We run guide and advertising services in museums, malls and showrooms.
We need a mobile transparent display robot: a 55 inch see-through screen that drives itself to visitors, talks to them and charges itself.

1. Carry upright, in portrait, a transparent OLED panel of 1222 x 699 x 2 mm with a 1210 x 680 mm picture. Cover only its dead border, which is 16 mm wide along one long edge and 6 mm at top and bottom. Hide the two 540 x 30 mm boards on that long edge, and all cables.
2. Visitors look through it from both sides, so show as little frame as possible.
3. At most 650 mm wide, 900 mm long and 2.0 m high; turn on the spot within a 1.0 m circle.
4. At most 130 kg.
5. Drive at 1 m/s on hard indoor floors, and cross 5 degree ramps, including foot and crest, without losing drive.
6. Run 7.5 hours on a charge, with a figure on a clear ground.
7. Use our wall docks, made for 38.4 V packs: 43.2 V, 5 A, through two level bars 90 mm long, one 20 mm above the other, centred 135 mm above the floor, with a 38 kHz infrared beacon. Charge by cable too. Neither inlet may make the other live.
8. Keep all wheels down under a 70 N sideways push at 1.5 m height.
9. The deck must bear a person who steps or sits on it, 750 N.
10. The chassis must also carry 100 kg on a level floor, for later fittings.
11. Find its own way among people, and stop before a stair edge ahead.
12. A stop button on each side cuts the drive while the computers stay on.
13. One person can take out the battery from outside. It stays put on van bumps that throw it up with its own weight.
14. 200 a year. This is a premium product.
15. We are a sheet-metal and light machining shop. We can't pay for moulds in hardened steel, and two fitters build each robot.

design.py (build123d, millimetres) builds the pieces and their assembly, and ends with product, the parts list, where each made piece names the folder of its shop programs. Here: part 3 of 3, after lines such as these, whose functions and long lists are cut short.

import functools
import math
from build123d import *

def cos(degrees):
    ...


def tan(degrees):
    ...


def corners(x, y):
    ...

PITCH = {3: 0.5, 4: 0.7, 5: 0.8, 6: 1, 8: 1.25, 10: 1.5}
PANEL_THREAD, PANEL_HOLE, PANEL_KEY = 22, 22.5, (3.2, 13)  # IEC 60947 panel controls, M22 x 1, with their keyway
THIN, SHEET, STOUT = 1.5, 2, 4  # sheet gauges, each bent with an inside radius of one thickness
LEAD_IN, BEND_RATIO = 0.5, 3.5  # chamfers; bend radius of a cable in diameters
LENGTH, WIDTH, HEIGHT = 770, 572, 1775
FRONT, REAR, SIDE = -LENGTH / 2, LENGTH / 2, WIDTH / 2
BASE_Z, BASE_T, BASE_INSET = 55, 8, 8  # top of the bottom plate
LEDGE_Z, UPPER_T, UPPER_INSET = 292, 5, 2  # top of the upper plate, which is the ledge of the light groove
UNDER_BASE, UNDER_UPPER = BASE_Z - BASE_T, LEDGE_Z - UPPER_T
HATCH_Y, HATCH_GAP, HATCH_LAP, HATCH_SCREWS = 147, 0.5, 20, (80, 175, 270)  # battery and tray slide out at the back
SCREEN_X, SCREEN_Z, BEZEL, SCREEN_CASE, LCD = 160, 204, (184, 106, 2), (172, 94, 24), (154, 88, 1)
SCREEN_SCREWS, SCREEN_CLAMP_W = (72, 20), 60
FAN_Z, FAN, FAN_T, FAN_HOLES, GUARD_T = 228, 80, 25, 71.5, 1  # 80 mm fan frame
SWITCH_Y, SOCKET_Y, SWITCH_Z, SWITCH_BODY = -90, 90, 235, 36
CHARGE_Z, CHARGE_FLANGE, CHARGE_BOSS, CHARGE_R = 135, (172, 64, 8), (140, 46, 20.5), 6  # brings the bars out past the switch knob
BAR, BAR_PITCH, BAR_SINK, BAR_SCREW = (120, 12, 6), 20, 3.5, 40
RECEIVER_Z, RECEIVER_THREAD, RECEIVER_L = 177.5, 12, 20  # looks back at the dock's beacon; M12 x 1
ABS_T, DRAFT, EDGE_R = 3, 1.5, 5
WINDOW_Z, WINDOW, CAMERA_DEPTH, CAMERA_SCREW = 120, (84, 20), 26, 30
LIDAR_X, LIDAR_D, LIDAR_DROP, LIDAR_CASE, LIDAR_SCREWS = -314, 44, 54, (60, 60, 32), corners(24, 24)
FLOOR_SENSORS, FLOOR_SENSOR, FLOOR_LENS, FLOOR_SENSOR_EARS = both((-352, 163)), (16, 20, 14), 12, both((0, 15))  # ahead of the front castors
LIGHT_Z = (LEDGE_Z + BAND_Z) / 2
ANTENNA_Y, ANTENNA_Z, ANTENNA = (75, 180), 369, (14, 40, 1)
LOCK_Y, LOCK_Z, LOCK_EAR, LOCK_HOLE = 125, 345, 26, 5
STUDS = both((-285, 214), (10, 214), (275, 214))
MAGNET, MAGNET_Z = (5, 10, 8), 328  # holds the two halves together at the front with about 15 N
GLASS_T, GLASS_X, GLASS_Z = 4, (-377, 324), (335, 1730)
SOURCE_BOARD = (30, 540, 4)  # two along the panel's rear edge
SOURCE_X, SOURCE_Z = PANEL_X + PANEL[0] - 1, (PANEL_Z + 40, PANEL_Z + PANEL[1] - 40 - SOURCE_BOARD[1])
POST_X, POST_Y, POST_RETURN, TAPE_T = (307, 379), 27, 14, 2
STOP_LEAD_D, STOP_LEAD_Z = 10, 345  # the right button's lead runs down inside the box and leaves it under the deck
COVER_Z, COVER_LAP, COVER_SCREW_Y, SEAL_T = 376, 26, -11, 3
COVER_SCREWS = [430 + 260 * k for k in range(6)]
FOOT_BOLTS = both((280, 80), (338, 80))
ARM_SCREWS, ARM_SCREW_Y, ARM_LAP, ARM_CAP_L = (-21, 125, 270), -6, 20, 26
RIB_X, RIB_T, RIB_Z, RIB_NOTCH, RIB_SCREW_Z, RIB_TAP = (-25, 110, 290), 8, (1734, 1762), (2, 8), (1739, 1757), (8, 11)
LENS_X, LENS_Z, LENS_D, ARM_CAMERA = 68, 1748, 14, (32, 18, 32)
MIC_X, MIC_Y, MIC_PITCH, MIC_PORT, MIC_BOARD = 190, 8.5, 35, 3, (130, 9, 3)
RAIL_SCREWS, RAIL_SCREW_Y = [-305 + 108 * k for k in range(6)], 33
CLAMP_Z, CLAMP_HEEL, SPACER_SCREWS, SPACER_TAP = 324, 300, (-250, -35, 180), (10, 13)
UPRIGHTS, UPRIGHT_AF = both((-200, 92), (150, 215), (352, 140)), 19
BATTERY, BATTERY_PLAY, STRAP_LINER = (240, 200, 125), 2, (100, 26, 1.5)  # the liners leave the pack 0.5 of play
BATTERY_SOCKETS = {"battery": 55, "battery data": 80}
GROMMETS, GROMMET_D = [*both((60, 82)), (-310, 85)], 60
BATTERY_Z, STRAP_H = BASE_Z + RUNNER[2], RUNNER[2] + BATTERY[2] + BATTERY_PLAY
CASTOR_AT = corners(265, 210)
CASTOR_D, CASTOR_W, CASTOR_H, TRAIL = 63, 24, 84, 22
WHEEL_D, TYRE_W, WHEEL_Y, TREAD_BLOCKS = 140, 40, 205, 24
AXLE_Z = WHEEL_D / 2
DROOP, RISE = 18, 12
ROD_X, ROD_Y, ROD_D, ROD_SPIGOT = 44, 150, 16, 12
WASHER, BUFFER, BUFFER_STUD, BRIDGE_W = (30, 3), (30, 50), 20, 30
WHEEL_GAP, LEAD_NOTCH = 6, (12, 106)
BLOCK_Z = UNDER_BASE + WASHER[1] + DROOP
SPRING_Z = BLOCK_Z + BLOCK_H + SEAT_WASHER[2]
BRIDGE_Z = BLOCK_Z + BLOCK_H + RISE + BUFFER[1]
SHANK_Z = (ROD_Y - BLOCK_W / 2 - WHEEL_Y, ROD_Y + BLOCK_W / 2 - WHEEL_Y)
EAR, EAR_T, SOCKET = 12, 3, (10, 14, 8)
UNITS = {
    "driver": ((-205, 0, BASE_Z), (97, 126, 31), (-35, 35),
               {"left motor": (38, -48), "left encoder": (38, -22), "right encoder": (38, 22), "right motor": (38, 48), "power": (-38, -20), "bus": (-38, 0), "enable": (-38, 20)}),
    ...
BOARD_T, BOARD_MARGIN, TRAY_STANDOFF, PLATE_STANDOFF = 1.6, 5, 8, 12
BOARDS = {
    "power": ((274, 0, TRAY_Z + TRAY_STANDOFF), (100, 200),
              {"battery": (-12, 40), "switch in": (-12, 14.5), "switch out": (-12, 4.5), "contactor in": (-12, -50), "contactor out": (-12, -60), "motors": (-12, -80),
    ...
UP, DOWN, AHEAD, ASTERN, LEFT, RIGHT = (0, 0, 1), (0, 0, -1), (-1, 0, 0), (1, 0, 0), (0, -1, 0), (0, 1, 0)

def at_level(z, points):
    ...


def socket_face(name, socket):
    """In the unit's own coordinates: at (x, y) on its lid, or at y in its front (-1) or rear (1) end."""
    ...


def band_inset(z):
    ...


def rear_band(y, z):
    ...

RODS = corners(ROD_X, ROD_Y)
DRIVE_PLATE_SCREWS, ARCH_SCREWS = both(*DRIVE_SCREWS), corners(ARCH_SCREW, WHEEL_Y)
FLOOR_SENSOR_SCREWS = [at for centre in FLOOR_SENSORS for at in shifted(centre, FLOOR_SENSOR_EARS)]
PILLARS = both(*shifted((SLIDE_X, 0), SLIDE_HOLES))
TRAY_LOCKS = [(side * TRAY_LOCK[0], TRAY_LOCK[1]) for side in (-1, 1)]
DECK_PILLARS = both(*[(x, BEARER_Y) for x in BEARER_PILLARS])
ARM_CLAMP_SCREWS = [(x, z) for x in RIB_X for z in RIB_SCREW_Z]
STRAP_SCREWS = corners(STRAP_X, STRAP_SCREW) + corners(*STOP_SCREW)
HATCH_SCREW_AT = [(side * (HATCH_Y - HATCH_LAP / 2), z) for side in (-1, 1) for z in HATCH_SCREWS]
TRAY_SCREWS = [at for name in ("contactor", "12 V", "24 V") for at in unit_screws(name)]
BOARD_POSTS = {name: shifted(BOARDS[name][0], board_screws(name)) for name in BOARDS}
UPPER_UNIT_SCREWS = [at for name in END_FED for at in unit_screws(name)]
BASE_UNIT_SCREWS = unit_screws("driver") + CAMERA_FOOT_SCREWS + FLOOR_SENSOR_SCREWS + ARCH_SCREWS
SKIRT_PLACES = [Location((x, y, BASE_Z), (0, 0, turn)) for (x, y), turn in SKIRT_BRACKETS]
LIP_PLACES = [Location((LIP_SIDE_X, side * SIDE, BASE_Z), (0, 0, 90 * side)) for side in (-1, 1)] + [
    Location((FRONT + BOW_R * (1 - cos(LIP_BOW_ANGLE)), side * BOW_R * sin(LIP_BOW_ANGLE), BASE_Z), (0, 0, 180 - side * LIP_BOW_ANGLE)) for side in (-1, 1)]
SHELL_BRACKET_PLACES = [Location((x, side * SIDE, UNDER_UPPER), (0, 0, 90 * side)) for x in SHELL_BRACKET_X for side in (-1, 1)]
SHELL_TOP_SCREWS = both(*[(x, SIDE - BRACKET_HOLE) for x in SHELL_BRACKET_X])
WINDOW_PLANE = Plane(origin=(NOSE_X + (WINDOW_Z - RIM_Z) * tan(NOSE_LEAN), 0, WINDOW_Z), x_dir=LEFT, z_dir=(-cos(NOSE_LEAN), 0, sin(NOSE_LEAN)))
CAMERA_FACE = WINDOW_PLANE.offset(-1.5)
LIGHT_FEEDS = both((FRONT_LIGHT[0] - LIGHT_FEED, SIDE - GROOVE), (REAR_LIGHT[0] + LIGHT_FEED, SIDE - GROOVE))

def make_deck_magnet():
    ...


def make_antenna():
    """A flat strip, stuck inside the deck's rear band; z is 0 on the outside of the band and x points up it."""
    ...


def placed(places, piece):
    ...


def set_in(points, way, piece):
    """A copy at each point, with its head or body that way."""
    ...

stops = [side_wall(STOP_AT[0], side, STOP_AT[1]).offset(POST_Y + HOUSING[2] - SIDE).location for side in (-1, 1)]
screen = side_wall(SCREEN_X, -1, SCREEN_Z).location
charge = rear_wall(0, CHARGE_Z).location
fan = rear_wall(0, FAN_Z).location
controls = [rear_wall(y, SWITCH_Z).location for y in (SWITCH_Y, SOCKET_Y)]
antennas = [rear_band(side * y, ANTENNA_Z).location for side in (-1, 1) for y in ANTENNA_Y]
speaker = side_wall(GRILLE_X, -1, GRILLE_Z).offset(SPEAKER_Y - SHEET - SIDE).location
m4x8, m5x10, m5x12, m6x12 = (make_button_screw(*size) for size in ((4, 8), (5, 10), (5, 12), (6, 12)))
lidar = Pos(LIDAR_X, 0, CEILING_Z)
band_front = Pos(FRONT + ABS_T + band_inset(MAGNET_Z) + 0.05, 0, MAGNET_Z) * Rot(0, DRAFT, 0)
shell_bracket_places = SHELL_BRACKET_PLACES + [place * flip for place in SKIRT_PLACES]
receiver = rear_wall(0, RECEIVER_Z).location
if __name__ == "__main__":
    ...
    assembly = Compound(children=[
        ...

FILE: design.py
        *placed([band_front * Pos(0, side * MAGNET[1] / 2, 0) for side in (-1, 1)], make_deck_magnet()),  # Deck magnet
        *placed(antennas, make_antenna()),  # Antenna
        *set_in([(REAR - band_inset(LOCK_Z - 3), y, LOCK_Z) for y in (-LOCK_Y, LOCK_Y)], ASTERN, m4x8),  # Deck screw
    ])

    def names(piece, count, start=0):
        return [f"{piece}-{start + k + 1}" for k in range(count)]

    def put(copies, way=UP, travel=40, **more):
        return {"put": [copies] if isinstance(copies, str) else copies, "from": list(way), "travel": travel, **more}

    def group(name, first, *steps):
        return {"group": name, "steps": [{"put": [first]}, *steps]}

    def made(piece, material, finish, **more):
        return {piece: {"folder": piece.lower().replace(" ", "_"), "material": material, "finish": finish, **more}}

    def bought(name, finish, grams, **more):
        return {"bought": name, "finish": finish, "grams": grams, **more}

    def thread(d, start, end, male=False):
        return {"male": male, "d": d, "pitch": PITCH.get(d, 1), "from": list(start), "to": list(end)}

    def tapped_at(points, d, z0, z1):
        return [thread(d, (x, y, z0), (x, y, z1)) for x, y in points]

    def each_to(copies, host, how):
        return [[copy, host, how] for copy in copies]

    def opposite(way):
        return [-v for v in way]

    STEEL, DC01, GALVANISED, ALUMINIUM = "mild steel S235", "steel DC01", "galvanised steel DX51D", "aluminium 6061-T6"
    WHITE, BLACK, ZINC, BLUE = "#f1eee6 paint", "black paint", "zinc steel", "#8fdcff plastic"
    # Screws of the suspension and frame that have no lock nut go in with medium threadlocker, which is not drawn
    fasteners = {
        "CLINCH M6": ["Well nut"], "CLINCH M5": ["Skirt nut", "Rail nut", "Shell bracket nut"],
        "CLINCH M4": ["Tray nut", "Tray rail nut", "Post cover nut", "Arm cover nut", "Speaker nut", "Hatch nut", "Ceiling nut", "Housing nut"],
        "STANDOFF M3x8": ["Board standoff"], "STANDOFF M3x12": ["Plate standoff"], "STANDOFF M4x4": ["Deck standoff"],
        "ISO7380 M3x6": ["Board screw"], "ISO7380 M4x10": ["Charge block screw", "Arm clamp screw"], "ISO7380 M4x12": ["Spacer screw"], "ISO7380 M4x30": ["Terminal screw"],
        "ISO7380 M4x8": ["Driver screw", "Camera screw", "Camera bracket screw", "Tray unit screw", "Lidar screw", "Screen screw", "Post cover screw",
                         "Arm screw", "Upper unit screw", "Speaker screw", "Speaker bracket screw", "Deck screw", "Hatch screw", "Lidar plate screw",
                         "Tray screw", "Arch screw", "Floor sensor screw", "Housing screw"],
        "ISO7380 M4x35": ["Fan screw"], "ISO7380 M5x10": ["Rail screw", "Shell top screw"], "ISO7380 M6x10": ["Strap screw"],
        "ISO7380 M5x12": ["Skirt screw", "Stud screw"], "ISO7380 M6x12": ["Castor screw", "Tray rail screw"], "ISO7380 M6x16": ["Deck pillar screw"],
        "ISO7380 M6x20": ["Pillar screw"], "ISO7380 M8x20": ["Rod screw"],
        "ISO10642 M6x20": ["Bearer screw"], "ISO10642 M8x16": ["Drive plate screw"], "ISO10642 M8x20": ["Upright foot screw"],
        "ISO4762 M5x20": ["Clamp screw"], "ISO4762 M6x25": ["Axle cap screw"], "ISO4762 M8x20": ["Upright screw"], "ISO4762 M8x25": ["Foot bolt"],
        "ISO7089 M8": ["Rod washer"], "ISO7089 M16": ["Seat washer"], "ISO10511 M4": ["Fan nut"], "ISO7040 M8": ["Foot nut", "Buffer nut"], "ISO7040 M10": ["Rod nut"],
    }
    CASTOR = "swivel castor 63 mm, polyurethane, double ball race, 80 kg"
    MOTOR = "5.5 inch brushless hub servo motor 36 V 200 W, with tyre, 4096-count encoder and thermistor, IP65"
    SERVICE_SCREEN = "7 inch touch monitor 12 V 5 W"
    pieces = {
        **made("Bottom plate", STEEL, BLACK, threads=[
            hole for points, d in ((DRIVE_PLATE_SCREWS, 8), (STRAP_SCREWS, 6), (BASE_UNIT_SCREWS, 4)) for hole in tapped_at(points, d, UNDER_BASE, BASE_Z)]),
        **made("Castor well", STEEL, BLACK), **made("Upper plate", STEEL, WHITE), **made("Neck", DC01, WHITE),
        **made("Upright", "free-cutting steel 11SMnPb30", ZINC), **made("Tray pillar", "free-cutting steel 11SMnPb30", ZINC),
        **made("Tray rail", GALVANISED, ZINC), **made("Battery stop", GALVANISED, ZINC),
        **made("Battery pad", "foam", "black foam"), **made("Strap liner", "PET", "white plastic"), **made("Battery runner", "PET", "white plastic"),
        **made("Battery strap", GALVANISED, ZINC), **made("Board tray", GALVANISED, ZINC),
        **made("Power board", "FR4", "green plastic"), **made("Control board", "FR4", "green plastic"),
        **made("Drive plate", STEEL, BLACK), **made("Wheel arch", GALVANISED, ZINC),
        **made("Wheel block", ALUMINIUM, "aluminium"), **made("Axle cap", ALUMINIUM, "aluminium"),
        **made("Guide rod", "hardened shaft steel", "steel"), **made("Rod bridge", STEEL, ZINC), **made("Spring", "spring steel", "blackened steel"),
        **made("Droop washer", "rubber EPDM", "black rubber"),
        **made("Shell", DC01, WHITE), **made("Recess wall", DC01, WHITE), **made("Recess ceiling", DC01, WHITE),
        **made("Stop housing", "ABS", WHITE), **made("Screen clamp", GALVANISED, ZINC),
        **made("Rear hatch", DC01, WHITE), **made("Hatch strip", DC01, WHITE), **made("Shell bracket", DC01, WHITE), **made("Lidar plate", DC01, WHITE),
        **made("Charge block", "acetal (POM)", "black plastic"), **made("Charge bar", "brass C360", "brass"),
        **made("Front lip", "ABS", WHITE), **made("Lip bracket", GALVANISED, ZINC), **made("Camera bracket", GALVANISED, ZINC),
        **made("Left deck", "ABS", WHITE), **made("Right deck", "ABS", WHITE), **made("Deck stud", "free-cutting steel 11SMnPb30", ZINC),
        **made("Deck pillar", "free-cutting steel 11SMnPb30", ZINC), **made("Deck bearer", ALUMINIUM, "aluminium"),
        **made("Deck cleat", GALVANISED, ZINC), **made("Front light", "acrylic", BLUE), **made("Rear light", "acrylic", BLUE), **made("Speaker bracket", GALVANISED, ZINC),
        **made("Post", DC01, WHITE), **made("Post cover", DC01, WHITE), **made("Post cap", STEEL, WHITE), **made("Post foot", STEEL, WHITE), **made("Gusset", STEEL, WHITE),
        **made("Post web", DC01, WHITE), **made("Arm", DC01, WHITE), **made("Arm cover", DC01, WHITE), **made("Arm cap", DC01, WHITE),
        **made("Arm rib", STEEL, WHITE), **made("Arm clamp", STEEL, BLACK), **made("Glass stop", "rubber EPDM", "black rubber"),
        **made("Glass rail", STEEL, BLACK), **made("Glass spacer", ALUMINIUM, "aluminium"), **made("Clamp bar", STEEL, BLACK),
        **made("Glass strip", "foam", "black foam"), **made("Setting strip", "rubber EPDM", "black rubber"), **made("Glazing tape", "foam", "black foam"),
        **made("Cover seal", "foam", "black foam"), **made("Arm pad", "rubber EPDM", "black rubber"),
        **{piece: {"bought": standard} for standard, uses in fasteners.items() for piece in uses},
        "Castor plate": bought(CASTOR, ZINC, 210, material="steel"),
        "Castor fork": bought(CASTOR, ZINC, 190, material="steel"),
        "Castor wheel": bought(CASTOR, "#e08a1e plastic", 110, material="polyurethane"),
        "Stator": bought(MOTOR, "steel", 1300, material="steel"),
        "Hub": bought(MOTOR, "black anodised aluminium", 1000, material="aluminium"),
        "Tyre": bought(MOTOR, "black rubber", 180, material="rubber NR"),
        "Bush": bought("linear ball bushing LM16LUU 16 x 28 x 70, sealed", "steel", 145, material="steel"),
        "Buffer": bought("rubber buffer 30 x 50 with M8 x 20 stud", "black rubber", 55, material="rubber NR", threads=[thread(8, (0, 0, 0), (0, 0, BUFFER_STUD), True)]),
        "Deck magnet": bought("neodymium block magnet 5 x 10 x 8, nickel plated", "nickel", 3, material="steel"),
        "Terminal sleeve": bought("brass spacer sleeve for M4, 4.3 x 6 x 25", "brass", 2.9, material="brass"),
        "Fan guard": bought("pressed steel finger guard for an 80 mm fan", "chrome", 20, material="steel"),
        "Battery": bought("LiFePO4 battery pack 38.4 V 25 Ah with 30 A fuse, protection board, thermistor and RS485 charge gauge", "#1f62c4 plastic", 10000),
        "Wheel driver": bought("two-channel brushless servo driver 24-48 V, 15 A a channel, 30 A peak, CAN, with dynamic brake and safe torque off", "black anodised aluminium", 450, material="aluminium"),
        "Navigation computer": bought("fanless navigation computer 12 V 20 W with gyroscope and Wi-Fi", "dark grey paint", 750, material="aluminium"),
        "Contactor": bought("DC contactor 48 V 50 A, coil 12 V 3 W", "black plastic", 150),
        "Logic converter": bought("DC-DC converter 30-60 V to 12 V 10 A", "aluminium", 290, material="aluminium"),
        "Display converter": bought("DC-DC converter 30-60 V to 24 V 10 A, with remote off", "aluminium", 380, material="aluminium"),
        "Content computer": bought("fanless media computer 12 V 15 W with Wi-Fi and 10 W amplifier", "black anodised aluminium", 600, material="aluminium"),
        "Display controller": bought("OLED display controller 24 V, HDMI, USB, RS232", "aluminium", 550, material="aluminium"),
        # The walls of the recess leave 255 of the lidar's 270 degrees clear.
        "Lidar": bought("single-line lidar 905 nm, 25 m, 270 degrees, 12 V 2 W", "black plastic", 170, threads=tapped_at(LIDAR_SCREWS, 4, 0, 9)),
        "Depth camera": bought("depth camera 79 x 63 degrees, USB 5 V 2 W", "black plastic", 60,
                               threads=tapped_at([(-CAMERA_SCREW, 0), (CAMERA_SCREW, 0)], 4, -CAMERA_DEPTH, 8 - CAMERA_DEPTH)),
        "Floor sensor": bought("infrared drop-off sensor, 20 to 150 mm, 5 V 0.1 W", "black plastic", 10),

        "Dock receiver": bought("infrared docking receiver 38 kHz, M12 x 1, 5 V", "black plastic", 6, threads=[thread(RECEIVER_THREAD, (0, 0, 0), (0, 0, -RECEIVER_L), True)]),
        "Receiver nut": bought("panel nut M12 x 1", "chrome", 3, material="brass", threads=[thread(RECEIVER_THREAD, (0, 0, 0), (0, 0, 3))]),
        "Service screen": bought(SERVICE_SCREEN, "black plastic", 380, threads=tapped_at(corners(*SCREEN_SCREWS), 4, -SCREEN_CASE[2], 9 - SCREEN_CASE[2])),
        "Service screen glass": bought(SERVICE_SCREEN, "#1d3f8f plastic", 35),
        "Stop button": bought("emergency stop head 22 mm, twist to release", "#b3141f plastic", 25, threads=[thread(PANEL_THREAD, (0, 0, 0), (0, 0, -16), True)]),
        "Stop switch": bought("contact block 22 mm, two normally closed contacts, 24 V 3 A", "dark grey plastic", 35, threads=[thread(PANEL_THREAD, (0, 0, 0), (0, 0, -15))]),
        "Main switch": bought("battery isolator switch 22 mm, 48 V 40 A", "black plastic", 90, threads=[thread(PANEL_THREAD, (0, 0, 0), (0, 0, 8), True)]),
        "Charge socket": bought("keyed charging socket 22 mm, two poles, 60 V 10 A", "chrome", 35, threads=[thread(PANEL_THREAD, (0, 0, 0), (0, 0, 9), True)]),
        "Panel nut": bought("panel nut M22 x 1", "chrome", 8, material="brass", threads=[thread(PANEL_THREAD, (0, 0, 0), (0, 0, 4))]),
        "Fan": bought("fan 80 x 25, 12 V 2 W", "black plastic", 85),
        "Speaker": bought("loudspeaker 44 mm, 8 ohm 10 W", "black plastic", 70),
        "Antenna": bought("flat self-adhesive Wi-Fi antenna 40 x 14, with lead", "black plastic", 1),
        "Arm camera": bought("4K camera module, USB 5 V 1 W", "black plastic", 25),
        "Microphone array": bought("four-microphone line array, USB 5 V", "green plastic", 12),
        "Grommet": bought("snap-in cable grommet for a 60 mm hole", "black rubber", 9, material="rubber EPDM"),
        "Front LED strip": bought("blue LED strip 12 V 3 W, epoxy coated, 240 long", BLUE, 8),
        "Rear LED strip": bought("blue LED strip 12 V 3 W, epoxy coated, 230 long", BLUE, 8),
        "Cover glass": bought("tempered cover glass 4 x 701 x 1395, edges ground", "clear", 9800, material="glass"),
        "OLED panel": bought("55 inch transparent OLED panel 1920 x 1080 with touch film, 24 V, 45 W mean, 120 W on a full white picture", "smoked grey clear glass", 4300, material="glass"),
    }

    bodies, joints, stop_list, springs, drives, joins, drive_steps = {"frame": []}, [], [], [], [], [], []
    for k, (side, out) in enumerate((("left", LEFT), ("right", RIGHT))):
        n, inward = k + 1, opposite(out)
        rods = [i + 1 for i, at in enumerate(RODS) if at[1] * out[1] > 0]
        bushes, seats, cap_screws = names("Bush", 2, 2 * k), names("Seat washer", 2, 2 * k), names("Axle cap screw", 4, 4 * k)
        bodies[f"{side} carrier"] = bushes + seats + cap_screws + [f"{piece}-{n}" for piece in ("Wheel block", "Axle cap", "Stator")]
        bodies[f"{side} wheel"] = [f"Hub-{n}", f"Tyre-{n}"]
        on_rods = {piece: [f"{piece}-{i}" for i in rods] for piece in ("Guide rod", "Rod washer", "Rod screw", "Droop washer", "Spring", "Rod nut")}
        joints += [
            {"name": f"{side} suspension", "type": "slide", "on": "frame", "moves": f"{side} carrier", "at": [0, out[1] * ROD_Y, BLOCK_Z], "axis": UP, "range": [-DROOP, RISE]},
            {"name": f"{side} wheel", "type": "hinge", "on": f"{side} carrier", "moves": f"{side} wheel", "at": [0, out[1] * WHEEL_Y, AXLE_Z], "axis": LEFT}]
        stop_list += [{"joint": f"{side} suspension", "at": -DROOP, "between": [f"Wheel block-{n}", f"Droop washer-{rods[0]}"]},
                      {"joint": f"{side} suspension", "at": RISE, "between": [f"Wheel block-{n}", f"Buffer-{n}"]}]
        springs += [{"copy": f"Spring-{i}", "from": ["frame", [*RODS[i - 1], BRIDGE_Z]], "to": [f"{side} carrier", [*RODS[i - 1], SPRING_Z]]} for i in rods]
        drives.append({"joint": f"{side} wheel", "by": [f"Stator-{n}", f"Hub-{n}"], "rated": 5, "peak": 13, "speed": 820, "brake": False})
        joins += [[f"Stator-{n}", f"Axle cap-{n}", "clamp"], *each_to(on_rods["Droop washer"], f"Drive plate-{n}", "glue")]
        drive_steps += [
            group(f"{side} drive", f"Wheel block-{n}", put(bushes, UP, 75), put([f"Stator-{n}", f"Hub-{n}", f"Tyre-{n}"], DOWN, 20),
                  put(f"Axle cap-{n}", DOWN, 20), put(cap_screws, DOWN, 30)),
            group(f"{side} bridge", f"Rod bridge-{n}", put(f"Buffer-{n}", DOWN, 25), put(f"Buffer nut-{n}", UP, 20)),
            group(f"{side} unit", f"Drive plate-{n}", put(on_rods["Guide rod"]), put(on_rods["Rod washer"], DOWN, 10), put(on_rods["Rod screw"], DOWN, 30),
                  put(on_rods["Droop washer"], UP, 210), put(f"@{side} drive", UP, 250), put(seats, UP, 110), put(on_rods["Spring"], UP, 110),
                  put(f"@{side} bridge", UP, 100), put(on_rods["Rod nut"], UP, 40)),
            put(f"@{side} unit", DOWN, 210)]
    castor_steps = []
    for k, (x, y) in enumerate(CASTOR_AT):
        n = k + 1
        bodies[f"castor fork {n}"], bodies[f"castor wheel {n}"] = [f"Castor fork-{n}"], [f"Castor wheel-{n}"]
        joints += [{"name": f"swivel {n}", "type": "hinge", "on": "frame", "moves": f"castor fork {n}", "at": [x, y, CASTOR_H - 12], "axis": UP},
                   {"name": f"castor {n}", "type": "hinge", "on": f"castor fork {n}", "moves": f"castor wheel {n}", "at": [x + TRAIL, y, CASTOR_D / 2], "axis": LEFT}]
        joins += [[f"Castor well-{n}", "Bottom plate-1", "weld"]] + each_to(names("Well nut", 4, 4 * k), f"Castor well-{n}", "press")
        castor_steps.append(put([f"Castor plate-{n}", f"Castor fork-{n}", f"Castor wheel-{n}"], DOWN, 60))

    lip_brackets, lip_nuts = names("Lip bracket", len(LIP_PLACES)), names("Skirt nut", len(LIP_PLACES))
    shell_brackets, shell_nuts = names("Shell bracket", len(shell_bracket_places)), names("Shell bracket nut", len(shell_bracket_places))
    hatch_nuts, strap_screws = names("Hatch nut", len(HATCH_SCREW_AT)), names("Strap screw", len(STRAP_SCREWS))
    ribs, posts = names("Arm rib", len(RIB_X)), len(BOARD_POSTS["power"])
    cleats = {"Left deck-1": names("Deck cleat", len(STUDS))[::2], "Right deck-1": names("Deck cleat", len(STUDS))[1::2]}
    joins += [
        # Fillet welds, MIG; those on the shell, post and arm are TIG and ground flush; the shell's strips and brackets are spot-welded.
        ["Neck-1", "Upper plate-1", "weld"], ["Recess ceiling-1", "Shell-1", "weld"], ["Post-1", "Post foot-1", "weld"], ["Post cap-1", "Post-1", "weld"],
        ["Arm-1", "Post-1", "weld"], *each_to(names("Gusset", 2), "Post-1", "weld"), *each_to(names("Gusset", 2), "Post foot-1", "weld"),
        ["Arm-1", "Post cap-1", "weld"], *each_to(["Post-1", "Post foot-1", "Post cap-1"], "Post web-1", "weld"),
        *each_to(names("Hatch strip", 2) + shell_brackets, "Shell-1", "weld"), *each_to(["Shell-1", "Recess ceiling-1"], "Recess wall-1", "weld"),
        *each_to(ribs, "Arm-1", "weld"),
        # Self-clinching parts are pressed in until the sheet flows into their undercut, which is not drawn
        *[[nut, bracket, "press"] for nut, bracket in zip(shell_nuts, shell_brackets)], *each_to(names("Ceiling nut", 4), "Recess ceiling-1", "press"),
        *[[nut, f"Hatch strip-{k // len(HATCH_SCREWS) + 1}", "press"] for k, nut in enumerate(hatch_nuts)],
        *each_to(names("Tray nut", len(TRAY_SCREWS)) + names("Board standoff", posts), "Board tray-1", "press"),
        *each_to(names("Plate standoff", posts), "Upper plate-1", "press"), *[[f"Tray rail nut-{n}", f"Tray rail-{n}", "press"] for n in (1, 2)],
        *[[nut, bracket, "press"] for nut, bracket in zip(lip_nuts, lip_brackets)],
        *each_to(names("Deck standoff", 2), "Neck-1", "press"), *each_to(names("Rail nut", len(RAIL_SCREWS)), "Glass rail-1", "press"),
        *each_to(names("Post cover nut", len(COVER_SCREWS)) + names("Housing nut", 2), "Post cover-1", "press"), *each_to(names("Housing nut", 2, 2), "Post-1", "press"), *each_to(names("Arm cover nut", len(ARM_SCREWS)), "Arm cover-1", "press"),
        *each_to(names("Speaker nut", 2), "Speaker bracket-1", "press"), *each_to(names("Grommet", len(GROMMETS)), "Upper plate-1", "snap"),
        # Elastic methacrylate between ABS and steel; clear resin behind the glass; the rest is self-adhesive.
        *each_to(lip_brackets, "Front lip-1", "glue"),
        *each_to(names("Antenna", 2), "Left deck-1", "glue"), *each_to(names("Antenna", 2, 2), "Right deck-1", "glue"),
        *[join for deck, forks in cleats.items() for join in each_to(forks, deck, "glue")],
        *each_to(names("Front LED strip", 2) + names("Rear LED strip", 2), "Neck-1", "glue"),
        *[[f"{end} light-{n}", f"{end} LED strip-{n}", "glue"] for end in ("Front", "Rear") for n in (1, 2)],
        ["OLED panel-1", "Cover glass-1", "glue"],
        ["Glazing tape-1", "Post-1", "glue"], ["Glazing tape-1", "Cover glass-1", "glue"], ["Cover seal-1", "Post cover-1", "glue"],
        ["Arm pad-1", "Arm clamp-1", "glue"], ["Arm pad-2", "Arm-1", "glue"], ["Arm camera-1", "Arm-1", "glue"], ["Microphone array-1", "Arm-1", "glue"],
        ["Glass strip-1", "Clamp bar-1", "glue"], ["Glass strip-2", "Glass rail-1", "glue"], ["Setting strip-1", "Glass spacer-1", "glue"],
        ["Deck magnet-1", "Left deck-1", "glue"], ["Deck magnet-2", "Right deck-1", "glue"], ["Deck magnet-1", "Deck magnet-2", "magnet"],
        *[[f"Battery pad-{n}", f"Battery stop-{n}", "glue"] for n in (1, 2)],
        *[join for k in (0, 1) for join in each_to(names("Strap liner", 3, 3 * k), f"Battery strap-{k + 1}", "glue")],
        *each_to(names("Battery runner", 2), "Bottom plate-1", "glue"), *each_to(names("Glass stop", 2), "Post web-1", "glue"),
        ["Service screen glass-1", "Service screen-1", "glue"],
    ]

    sight, band_out = tuple(WINDOW_PLANE.z_dir), tuple(rear_band(0, ANTENNA_Z).z_dir)
    bracket_ways = [DOWN] * len(SHELL_BRACKET_PLACES) + [UP] * len(SKIRT_PLACES)
    order = [
        {"put": ["Bottom plate-1"]}, put(names("Castor well", 4)), put(names("Well nut", 16), UP, 10),
        *castor_steps, put(names("Castor screw", 16), DOWN, 90),
        *drive_steps, put(names("Drive plate screw", len(DRIVE_PLATE_SCREWS)), DOWN, 25),
        put(names("Wheel arch", 2), UP, 110), put(names("Arch screw", len(ARCH_SCREWS)), UP, 15),
        put(names("Upright", len(UPRIGHTS))), put(names("Upright foot screw", len(UPRIGHTS)), DOWN, 30),
        put(names("Tray pillar", len(PILLARS))), put(names("Pillar screw", len(PILLARS)), DOWN, 30), put(names("Battery runner", 2), UP, 10),
        *[group(f"stop {n}", f"Battery stop-{n}", put(f"Battery pad-{n}", way, 10)) for n, way in ((1, ASTERN), (2, AHEAD))],
        *[group(f"strap {k + 1}", f"Battery strap-{k + 1}", put(names("Strap liner", 3, 3 * k), ASTERN, 35)) for k in (0, 1)],
        put("@strap 1", UP, 250), put("@strap 2", UP, 250), put("@stop 1", UP, 250), put(strap_screws[:-2], UP, 20),
        put("Battery-1", ASTERN, 520), put("@stop 2", ASTERN, 280), put(strap_screws[-2:], UP, 20),
        put("Wheel driver-1", UP, 250), put(names("Driver screw", 4), UP, 20),
        group("depth camera", "Camera bracket-1", put("Depth camera-1", sight, 20), put(names("Camera screw", 2), opposite(sight), 12)),
        put("@depth camera"), put(names("Camera bracket screw", 2), UP, 15),
        put(names("Floor sensor", 2), UP, 15), put(names("Floor sensor screw", len(FLOOR_SENSOR_SCREWS)), UP, 15),
        *[step for n in (1, 2) for step in (group(f"tray rail {n}", f"Tray rail-{n}", put(f"Tray rail nut-{n}", AHEAD, 10)), put(f"@tray rail {n}", UP, 50))],
        put(names("Tray rail screw", len(PILLARS)), UP, 25),
        group("tray", "Board tray-1", put(names("Tray nut", len(TRAY_SCREWS)), DOWN, 10), put(names("Board standoff", posts), DOWN, 15),
              put(["Contactor-1", "Logic converter-1", "Display converter-1"]), put(names("Tray unit screw", len(TRAY_SCREWS)), UP, 15),
              put("Power board-1", UP, 60), put(names("Board screw", posts), UP, 10)),
        put("@tray", ASTERN, 320), put(names("Tray screw", len(TRAY_LOCKS)), ASTERN, 15),
        group("lidar", "Lidar plate-1", put("Lidar-1", UP, 60), put(names("Lidar screw", 4), DOWN, 15)),
        *[group(bracket.lower(), bracket, put(nut, way, 10)) for bracket, nut, way in zip(shell_brackets, shell_nuts, bracket_ways)],
        group("shell", "Shell-1", put("Recess ceiling-1", AHEAD, 350), put("Recess wall-1", DOWN, 160), put(names("Ceiling nut", 4), UP, 10),
              put(names("Hatch strip", 2), AHEAD, 10), put(hatch_nuts, AHEAD, 10),
              *[put(f"@{bracket.lower()}", opposite(way), 40) for bracket, way in zip(shell_brackets, bracket_ways)],
              put("@lidar", DOWN, 50), put(names("Lidar plate screw", 4), DOWN, 15),
              put(["Service screen-1", "Service screen glass-1"], LEFT, 40), put(names("Screen clamp", 2), RIGHT, 30), put(names("Screen screw", 4), RIGHT, 15)),
        put("@shell", UP, 260), put(names("Skirt screw", len(SKIRT_PLACES)), DOWN, 20),
        group("post", "Post foot-1", put("Post-1"), put(names("Housing nut", 2, 2), LEFT, 10), put("Post web-1", LEFT, 50), put(names("Gusset", 2), RIGHT, 30), put("Post cap-1", UP, 10), put("Arm-1", AHEAD, 20),
              put(ribs, LEFT, 50), put(["Arm camera-1", "Microphone array-1", "Arm pad-2"], LEFT, 50), put(["Glazing tape-1", *names("Glass stop", 2)], LEFT, 50)),
        group("rail", "Glass rail-1", put(names("Rail nut", len(RAIL_SCREWS)), RIGHT, 10), put("Glass strip-2", LEFT, 10)),
        group("spacer", "Glass spacer-1", put("Setting strip-1", UP, 10)),
        group("upper deck", "Upper plate-1", put("Neck-1"), put(names("Deck standoff", 2), AHEAD, 10), put(names("Grommet", len(GROMMETS)), UP, 15),
              put(names("Plate standoff", posts), DOWN, 20), put(names("Deck stud", len(STUDS))), put(names("Stud screw", len(STUDS)), DOWN, 20),
              put(names("Deck pillar", len(DECK_PILLARS))), put(names("Deck pillar screw", len(DECK_PILLARS)), DOWN, 20),
              *[put(f"{end} {piece}-{n}", (way, side, 0), 20) for piece in ("LED strip", "light") for end, way in (("Front", -1), ("Rear", 1)) for n, side in ((1, -1), (2, 1))],
              put("@post"), put(names("Foot bolt", len(FOOT_BOLTS)), UP, 30), put(names("Foot nut", len(FOOT_BOLTS)), DOWN, 20),
              put("@rail"), put(names("Rail screw", len(RAIL_SCREWS)), UP, 20), put("@spacer", LEFT, 30), put(names("Spacer screw", len(SPACER_SCREWS)), DOWN, 20)),
        put("@upper deck"), put(names("Upright screw", len(UPRIGHTS)) + names("Shell top screw", len(SHELL_TOP_SCREWS)), UP, 30),
        group("screen", "Cover glass-1", put("OLED panel-1", LEFT, 10)),
        group("clamp", "Clamp bar-1", put("Glass strip-1", RIGHT, 10)),
        put("@screen", LEFT, 60), put("@clamp", LEFT, 30), put(names("Clamp screw", len(RAIL_SCREWS)), LEFT, 25),
        group("arm clamp", "Arm clamp-1", put("Arm pad-1", RIGHT, 10)),
        put("@arm clamp", LEFT, 30), put(names("Arm clamp screw", len(ARM_CLAMP_SCREWS)), LEFT, 15),
        put(["Navigation computer-1", "Content computer-1", "Display controller-1"], UP, 100), put(names("Upper unit screw", len(UPPER_UNIT_SCREWS)), UP, 15),
        put("Control board-1", UP, 60), put(names("Board screw", posts, posts), UP, 10),
        put(names("Deck bearer", 2), UP, 30), put(names("Bearer screw", len(DECK_PILLARS)), UP, 25),
        group("speaker", "Speaker bracket-1", put(names("Speaker nut", 2), LEFT, 10), put("Speaker-1", RIGHT, 30), put(names("Speaker screw", 2), RIGHT, 15)),
        put("@speaker", UP, 60), put(names("Speaker bracket screw", 2), UP, 15),
        group("post cover", "Post cover-1", put(names("Post cover nut", len(COVER_SCREWS)), AHEAD, 10), put(names("Housing nut", 2), RIGHT, 10), put("Cover seal-1", RIGHT, 10)),
        put("@post cover", LEFT, 40), put(names("Post cover screw", len(COVER_SCREWS)), ASTERN, 15),
        *[step for n, out in ((1, LEFT), (2, RIGHT)) for step in (
            group(f"stop button {n}", f"Stop housing-{n}", put(f"Stop button-{n}", out, 50), put(f"Stop switch-{n}", opposite(out), 60)),
            put(f"@stop button {n}", out, 40), put(names("Housing screw", 2, 2 * n - 2), out, 15))],
        group("arm cover", "Arm cover-1", put(names("Arm cover nut", len(ARM_SCREWS)), DOWN, 10)),
        put("@arm cover", LEFT, 30), put("Arm cap-1", UP, 60), put(names("Arm screw", len(ARM_SCREWS)), UP, 15),
        *[step for k, (deck, out) in enumerate((("Left deck-1", LEFT), ("Right deck-1", RIGHT))) for step in (
            group(f"deck {k + 1}", deck, put(cleats[deck], DOWN, 70), put(f"Deck magnet-{k + 1}", ASTERN, 15),
                  put(names("Antenna", 2, 2 * k), opposite(band_out), 15)),
            put(f"@deck {k + 1}", out, 320))],
        put(names("Deck screw", 2), ASTERN, 15),
        group("lip", "Front lip-1", put(lip_brackets, DOWN, 40), put(lip_nuts, UP, 5)),
        {"put": ["@lip"], "path": [[4 * v for v in sight], [-340, 0, 0]]}, put(names("Skirt screw", len(LIP_PLACES), len(SKIRT_PLACES)), DOWN, 20),
        group("hatch", "Rear hatch-1", put("Dock receiver-1", ASTERN, 25), put("Receiver nut-1", AHEAD, 25),
              put("Charge block-1", AHEAD, 30), put(names("Charge block screw", 4), ASTERN, 15), put(names("Charge bar", 2), ASTERN, 10),
              put(names("Terminal sleeve", 4), AHEAD, 30), put(names("Terminal screw", 4), AHEAD, 35),
              put("Fan-1", AHEAD, 20), put("Fan guard-1", AHEAD, 10), put(names("Fan screw", 4), ASTERN, 40),
              put(names("Fan nut", 4), AHEAD, 15), put(["Main switch-1", "Charge socket-1"], AHEAD, 30), put(names("Panel nut", 2), ASTERN, 25)),
        put("@hatch", ASTERN, 60), put(names("Hatch screw", len(HATCH_SCREW_AT)), ASTERN, 15),
    ]

    def port(place, *point):
        return [tuple((place * Pos(point)).position)]

    def unit_port(name, socket):
        return port(Pos(UNITS[name][0]) * socket_face(name, socket).location, 0, 0, SOCKET[2])

    def board_port(name, plug):
        place, _, plugs = BOARDS[name]
        return port(Pos(place), *plugs[plug], BOARD_T)

    def motor_lead(side, x, y, z):
        """Out of the axle's end, then up in a free loop that takes the suspension's travel."""
        return [(x, side * (WHEEL_Y + SHANK_Z[0]), AXLE_Z), (x, side * (LEAD_NOTCH[1] + 8), AXLE_Z), (x + 25, side * y, z), (-BATTERY[0] / 2, side * y, z)]

    def post_lead(x, *way):
        """Along the arm, through the notches of its ribs, and down the post."""
        _, y, z = way[-1]
        return [*way, (x, y, z), (x, y, COVER_Z + 20)]

    def panel_lead(x, board, aside=0):
        y, z = -(GLASS_T + SOURCE_BOARD[2]) / 2, SOURCE_Z[board]
        return [(x, y, z), (x, y, z - 15), (x, y - aside, z - 40), (x, y - aside, COVER_Z + 20)]

    ports = {
        **{f"{name} {socket}": unit_port(name, socket) for name in UNITS for socket in UNITS[name][3]},
        **{f"{name} {plug}": board_port(name, plug) for name in BOARDS for plug in BOARDS[name][2]},
        **{f"{side} motor": motor_lead(way, -2, 114, 140) for side, way in (("left", -1), ("right", 1))},
        **{f"{side} encoder": motor_lead(way, 3, 114, 150) for side, way in (("left", -1), ("right", 1))},
        **{f"floor {k + 1}": [at] for k, at in enumerate(at_level(BASE_Z + FLOOR_SENSOR[2] + 2, FLOOR_SENSORS))},
        **{f"light {k + 1}": [at] for k, at in enumerate(at_level(LIGHT_Z, LIGHT_FEEDS))},
        **{f"antenna {k + 1}": port(antenna, 0, 0, -ABS_T - ANTENNA[2]) for k, antenna in enumerate(antennas)},
        **{f"stop {end}": port(stop, 0, 0, -ABS_T - 44) for end, stop in zip(("left", "right"), stops)},
        **{f"switch {way}": port(controls[0], 0, z, -THIN - SWITCH_BODY - 4) for way, z in (("in", 10), ("out", -10))},
        **{f"bar {pole}": port(charge, -BAR_SCREW, z, -THIN - CHARGE_FLANGE[2] - 2.2) for pole, z in (("minus", -BAR_PITCH / 2), ("plus", BAR_PITCH / 2))},
        **{name: [(BATTERY[0] / 2 + SOCKET[2], y, BATTERY_Z + BATTERY[2] - 25)] for name, y in BATTERY_SOCKETS.items()},
        "beacon": port(receiver, 0, 0, -RECEIVER_L),
        "socket": port(controls[1], 0, 0, -THIN - 24),
        "fan": port(fan, FAN / 2, 25, 5 - THIN - FAN_T),
        "service screen": port(screen, -45, 30, -SCREEN_CASE[2] - 4),
        "lidar": port(lidar, 0, LIDAR_CASE[1] / 2 + SOCKET[2], LIDAR_CASE[2] - 12),
        "depth camera": port(CAMERA_FACE.location, WINDOW[0] / 2 + SOCKET[2], 0, 7 - CAMERA_DEPTH),
        "speaker": port(speaker, 0, 0, -26),
        "arm camera": post_lead(POST_X[1] - 18, (LENS_X + ARM_CAMERA[0] / 2, 0, LENS_Z)),
        "microphones": post_lead(POST_X[1] - 11, *[(MIC_X + MIC_BOARD[0] / 2 + x, y, LENS_Z + z) for x, y, z in ((0, -2, 12), (8, -2, 12), (23, -4, 0))]),
        "panel 1": panel_lead(SOURCE_X + 18, 0),
        "panel 2": panel_lead(SOURCE_X + 10, 1, 7),
        "touch film": panel_lead(SOURCE_X + 26, 0),
    }

    def cable(d, colour, start, end, axes, *turns):
        """Runs along the named axes in turn; the last run on each axis goes to the end, the others to the numbers given."""
        way, goal, turns = [Vector(p) for p in ports[start]], ports[end][-1], list(turns)
        for k, axis in enumerate(axes):
            i, point = "xyz".index(axis), list(way[-1])
            point[i] = turns.pop(0) if axis in axes[k + 1:] else goal[i]
            way.append(Vector(point))
        through = [(way[0], (way[1] - way[0]).normalized())]
        for a, b, c in zip(way, way[1:], way[2:]):
            u, v, radius = (b - a).normalized(), (c - b).normalized(), BEND_RATIO * d
            half = u.get_angle(v) / 2
            if half > 0.5:
                middle = b + (v - u).normalized() * radius * (1 / cos(half) - 1)
                through += [(b - u * radius * tan(half), u), (middle, (u + v).normalized()), (b + v * radius * tan(half), v)]
        through.append((way[-1], (way[-1] - way[-2]).normalized()))
        side, _, part = start.partition(" ")
        carried = 4 if part in ("motor", "encoder") else 0
        return {"d": d, "finish": f"{colour} plastic",
                "through": [[f"{side} carrier" if k < carried else "frame", list(p), list(t)] for k, (p, t) in enumerate(through)]}

    # Rails. 38.4 V: battery (25 Ah, 30 A fuse) > power board > main switch > three fused branches:
    #   20 A > contactor > wheel driver > each hub motor's three phases (13 A peak) and encoder with thermistor;
    #   7.5 A > 24 V 10 A converter > display controller > both source boards of the panel;  5 A > 12 V 10 A converter > control board.
    # Charging, 43.2 V 5 A: contact bars and socket each reach the battery through their own diodes and 7.5 A fuse, ahead of the
    #   main switch. So it charges when switched off, and neither inlet makes the other live. Each inlet has a sense line; on the
    #   dock the control board turns off the 24 V converter and the lights, and a charger in the socket holds the contactor open.
    # 12 V, from the control board: both computers, fan, four LED strips, coils. 5 V, made on it: two floor sensors, dock receiver.
    # Stop: each button has two contacts. One pair, in series, feeds the contactor's coil; the other grounds the driver's safe torque
    #   off input. The controller reads both, sees a welded contactor by the voltage that stays on the driver's bus, and closes it
    #   again only when it is told to, after filling that bus through 47 ohm. The computers stay on. The hub motors have no brakes:
    #   stopped or without supply, the driver shorts their phases, which halts the robot from 1 m/s in about 0.3 m on a level floor.
    # Navigation computer: lidar, depth camera, service screen, CAN to the driver, the battery's gauge, network, two antennas.
    # Content computer: video to the display controller, touch film, arm camera, microphones, loudspeaker, two antennas.
    # Mean draw: panel 45 W (a figure on a clear ground), computers 25, sensors and service screen 10, dimmed lights 6, fan and coil 5;
    #   101 W with the converters' loss, and 20 for driving. 960 Wh last 7.9 hours; with everything at its peak, 4.
    cables = [
        cable(7, "red", "battery", "power battery", "xyzyz", 135, 260),
        cable(4.5, "red", "switch out", "power switch out", "xzyxz", 295, 262),
        cable(4.5, "red", "power switch in", "switch in", "zxyzx", 280, 320),
        cable(4.5, "red", "power contactor in", "contactor in", "zxz", 265),
        cable(4.5, "red", "contactor out", "power contactor out", "zxz", 265),
        cable(7, "red", "power motors", "driver power", "zyxz", 280),
        cable(4.5, "black", "left motor", "driver left motor", "xyz"),
        cable(4.5, "black", "right motor", "driver right motor", "xyz"),
        cable(2.5, "grey", "left encoder", "driver left encoder", "xyz"),
        cable(2.5, "grey", "right encoder", "driver right encoder", "xyz"),
        cable(4.5, "red", "power 24 V", "24 V in", "zyxz", 265),
        cable(4.5, "red", "power 12 V", "12 V in", "zxz", 265),
        cable(4.5, "yellow", "12 V out", "control supply", "zxzxyz", 275, 40, 335),
        cable(4.5, "orange", "24 V out", "scaler power", "zyxzyzx", 275, -95, 55, 340),
        cable(3, "red", "bar plus", "power plus", "xzyxz", 345, 270),
        cable(3, "black", "bar minus", "power minus", "xzxyz", 340, 270),
        cable(4.5, "black", "socket", "power socket", "xyzyz", 125, 270),
        cable(4, "black", "panel 1", "scaler panel 1", "zxyx", 295),
        cable(4, "black", "panel 2", "scaler panel 2", "zyzx", 365),
        cable(4, "black", "player video", "scaler video", "xzxzx", 50, 340, 20),
        cable(3, "grey", "touch film", "player touch", "zyxyzx", 360, -100, 20),
        cable(3, "black", "arm camera", "player camera", "zyxzx", 365, 25),
        cable(3, "grey", "microphones", "player microphone", "zyxzx", 372, 15),
        cable(3.5, "blue", "navigator network", "player network", "xzyzx", 40, 270),
        cable(3.5, "black", "lidar", "navigator lidar", "yzx"),
        cable(3.5, "black", "depth camera", "navigator camera", "yxyzyxzx", -70, -260, -10, 215, -295),
        cable(3.5, "black", "service screen", "navigator screen", "yxyzx", -60, 70),
        cable(3.5, "purple", "navigator bus", "driver bus", "xyzyxz", -295, 90, 280),
        cable(3, "purple", "battery data", "navigator battery", "xzxzxyzx", 150, 195, 45, 335, 20),
        cable(3.5, "yellow", "control navigator", "navigator power", "zyxzx", 340, -225),
        cable(3.5, "yellow", "control player", "player power", "zyzxyx", 335, 15, -330),
        cable(3.5, "grey", "power signals", "control signals", "zyxzyxz", 270, 95, 45, 340),
        cable(3.5, "yellow", "stop left", "control stop left", "yzxyzxyz", -16, 320, 281, 82, 350),
        cable(3.5, "yellow", "stop right", "control stop right", "yzyxyz", 14, STOP_LEAD_Z, 90),
        cable(2.5, "yellow", "control coil", "contactor coil", "zyxyzyxz", 325, 180, 50, 90, 270),
        cable(2.5, "yellow", "control enable", "driver enable", "zyxzxyz", 325, 75, -290, 220),
        cable(2.5, "orange", "control display", "24 V remote", "zxyzxyz", 325, 55, 95, 280),
        cable(2.5, "black", "fan", "control fan", "yzxzyxz", 70, 275, 50, 330),
        cable(2.5, "grey", "floor 1", "control floor 1", "zyxzxzyxz", 85, 65, -225, 220, -300, 325),
        cable(2.5, "grey", "floor 2", "control floor 2", "zyxzxzxzyz", 85, 105, -200, 280, -305, 300, 325),
        cable(2.5, "grey", "beacon", "control beacon", "xzyxzyxzyz", 340, 275, 65, 75, 305, 230, 325),
        cable(2.5, "white", "light 1", "control light 1", "yxyzxz", -255, -330, 325),
        cable(2.5, "white", "light 2", "control light 2", "yzxyz", 230, 325),
        cable(2.5, "white", "light 3", "control light 3", "yzyxyz", -265, 325, 270),
        cable(2.5, "white", "light 4", "control light 4", "yxzxz", 55, 335),
        cable(2.5, "white", "speaker", "player speaker", "yxzx", -235),
        cable(2, "black", "antenna 1", "player aerial 2", "xyxzx", 340, -220),
        cable(2, "black", "antenna 2", "player aerial 1", "xyxzx", 345, -220),
        cable(2, "black", "antenna 3", "navigator aerial 1", "xyxzx", 345, -25),
        cable(2, "black", "antenna 4", "navigator aerial 2", "xzyx", 355),
    ]

    swivels = [f"swivel {n + 1}" for n in range(len(CASTOR_AT))]
    product = {
        "name": "Mobile transparent display robot",
        "yearly": 200,
        "pieces": pieces,
        "bodies": bodies,
        "joins": joins,
        "joints": joints,
        "stops": stop_list,
        "springs": springs,
        "drives": drives,
        "rolls": {"along": AHEAD, "wheels": [["left wheel", "Tyre-1"], ["right wheel", "Tyre-2"], *[[f"castor {n}", f"Castor wheel-{n}"] for n in range(1, 5)]]},
        "tools": [{"on": "Upper plate-1", "at": [0, 0, LEDGE_Z], "payload_kg": 100}],
        "carries": [{"on": ["Upper plate-1"], "newtons": 1000}, {"on": ["Deck bearer-1"], "newtons": 750}],
        "cables": cables,
        "order": order,
        "show": [
            {"light": True, "seconds": 0.5},
            {"move": {"roll": 700}, "seconds": 1.8},
            {"move": {"left suspension": 10, "right suspension": 10}, "seconds": 0.3},
            {"move": {"left suspension": 0, "right suspension": 0}, "seconds": 0.3},
            {"move": {swivel: 180 for swivel in swivels}, "seconds": 1},
            {"move": {"roll": 0}, "seconds": 2},
        ],
        "spec": {"size": [None, WIDTH, HEIGHT], "grams": 115000, "volts": 38.4, "run_hours": 7.5},
    }
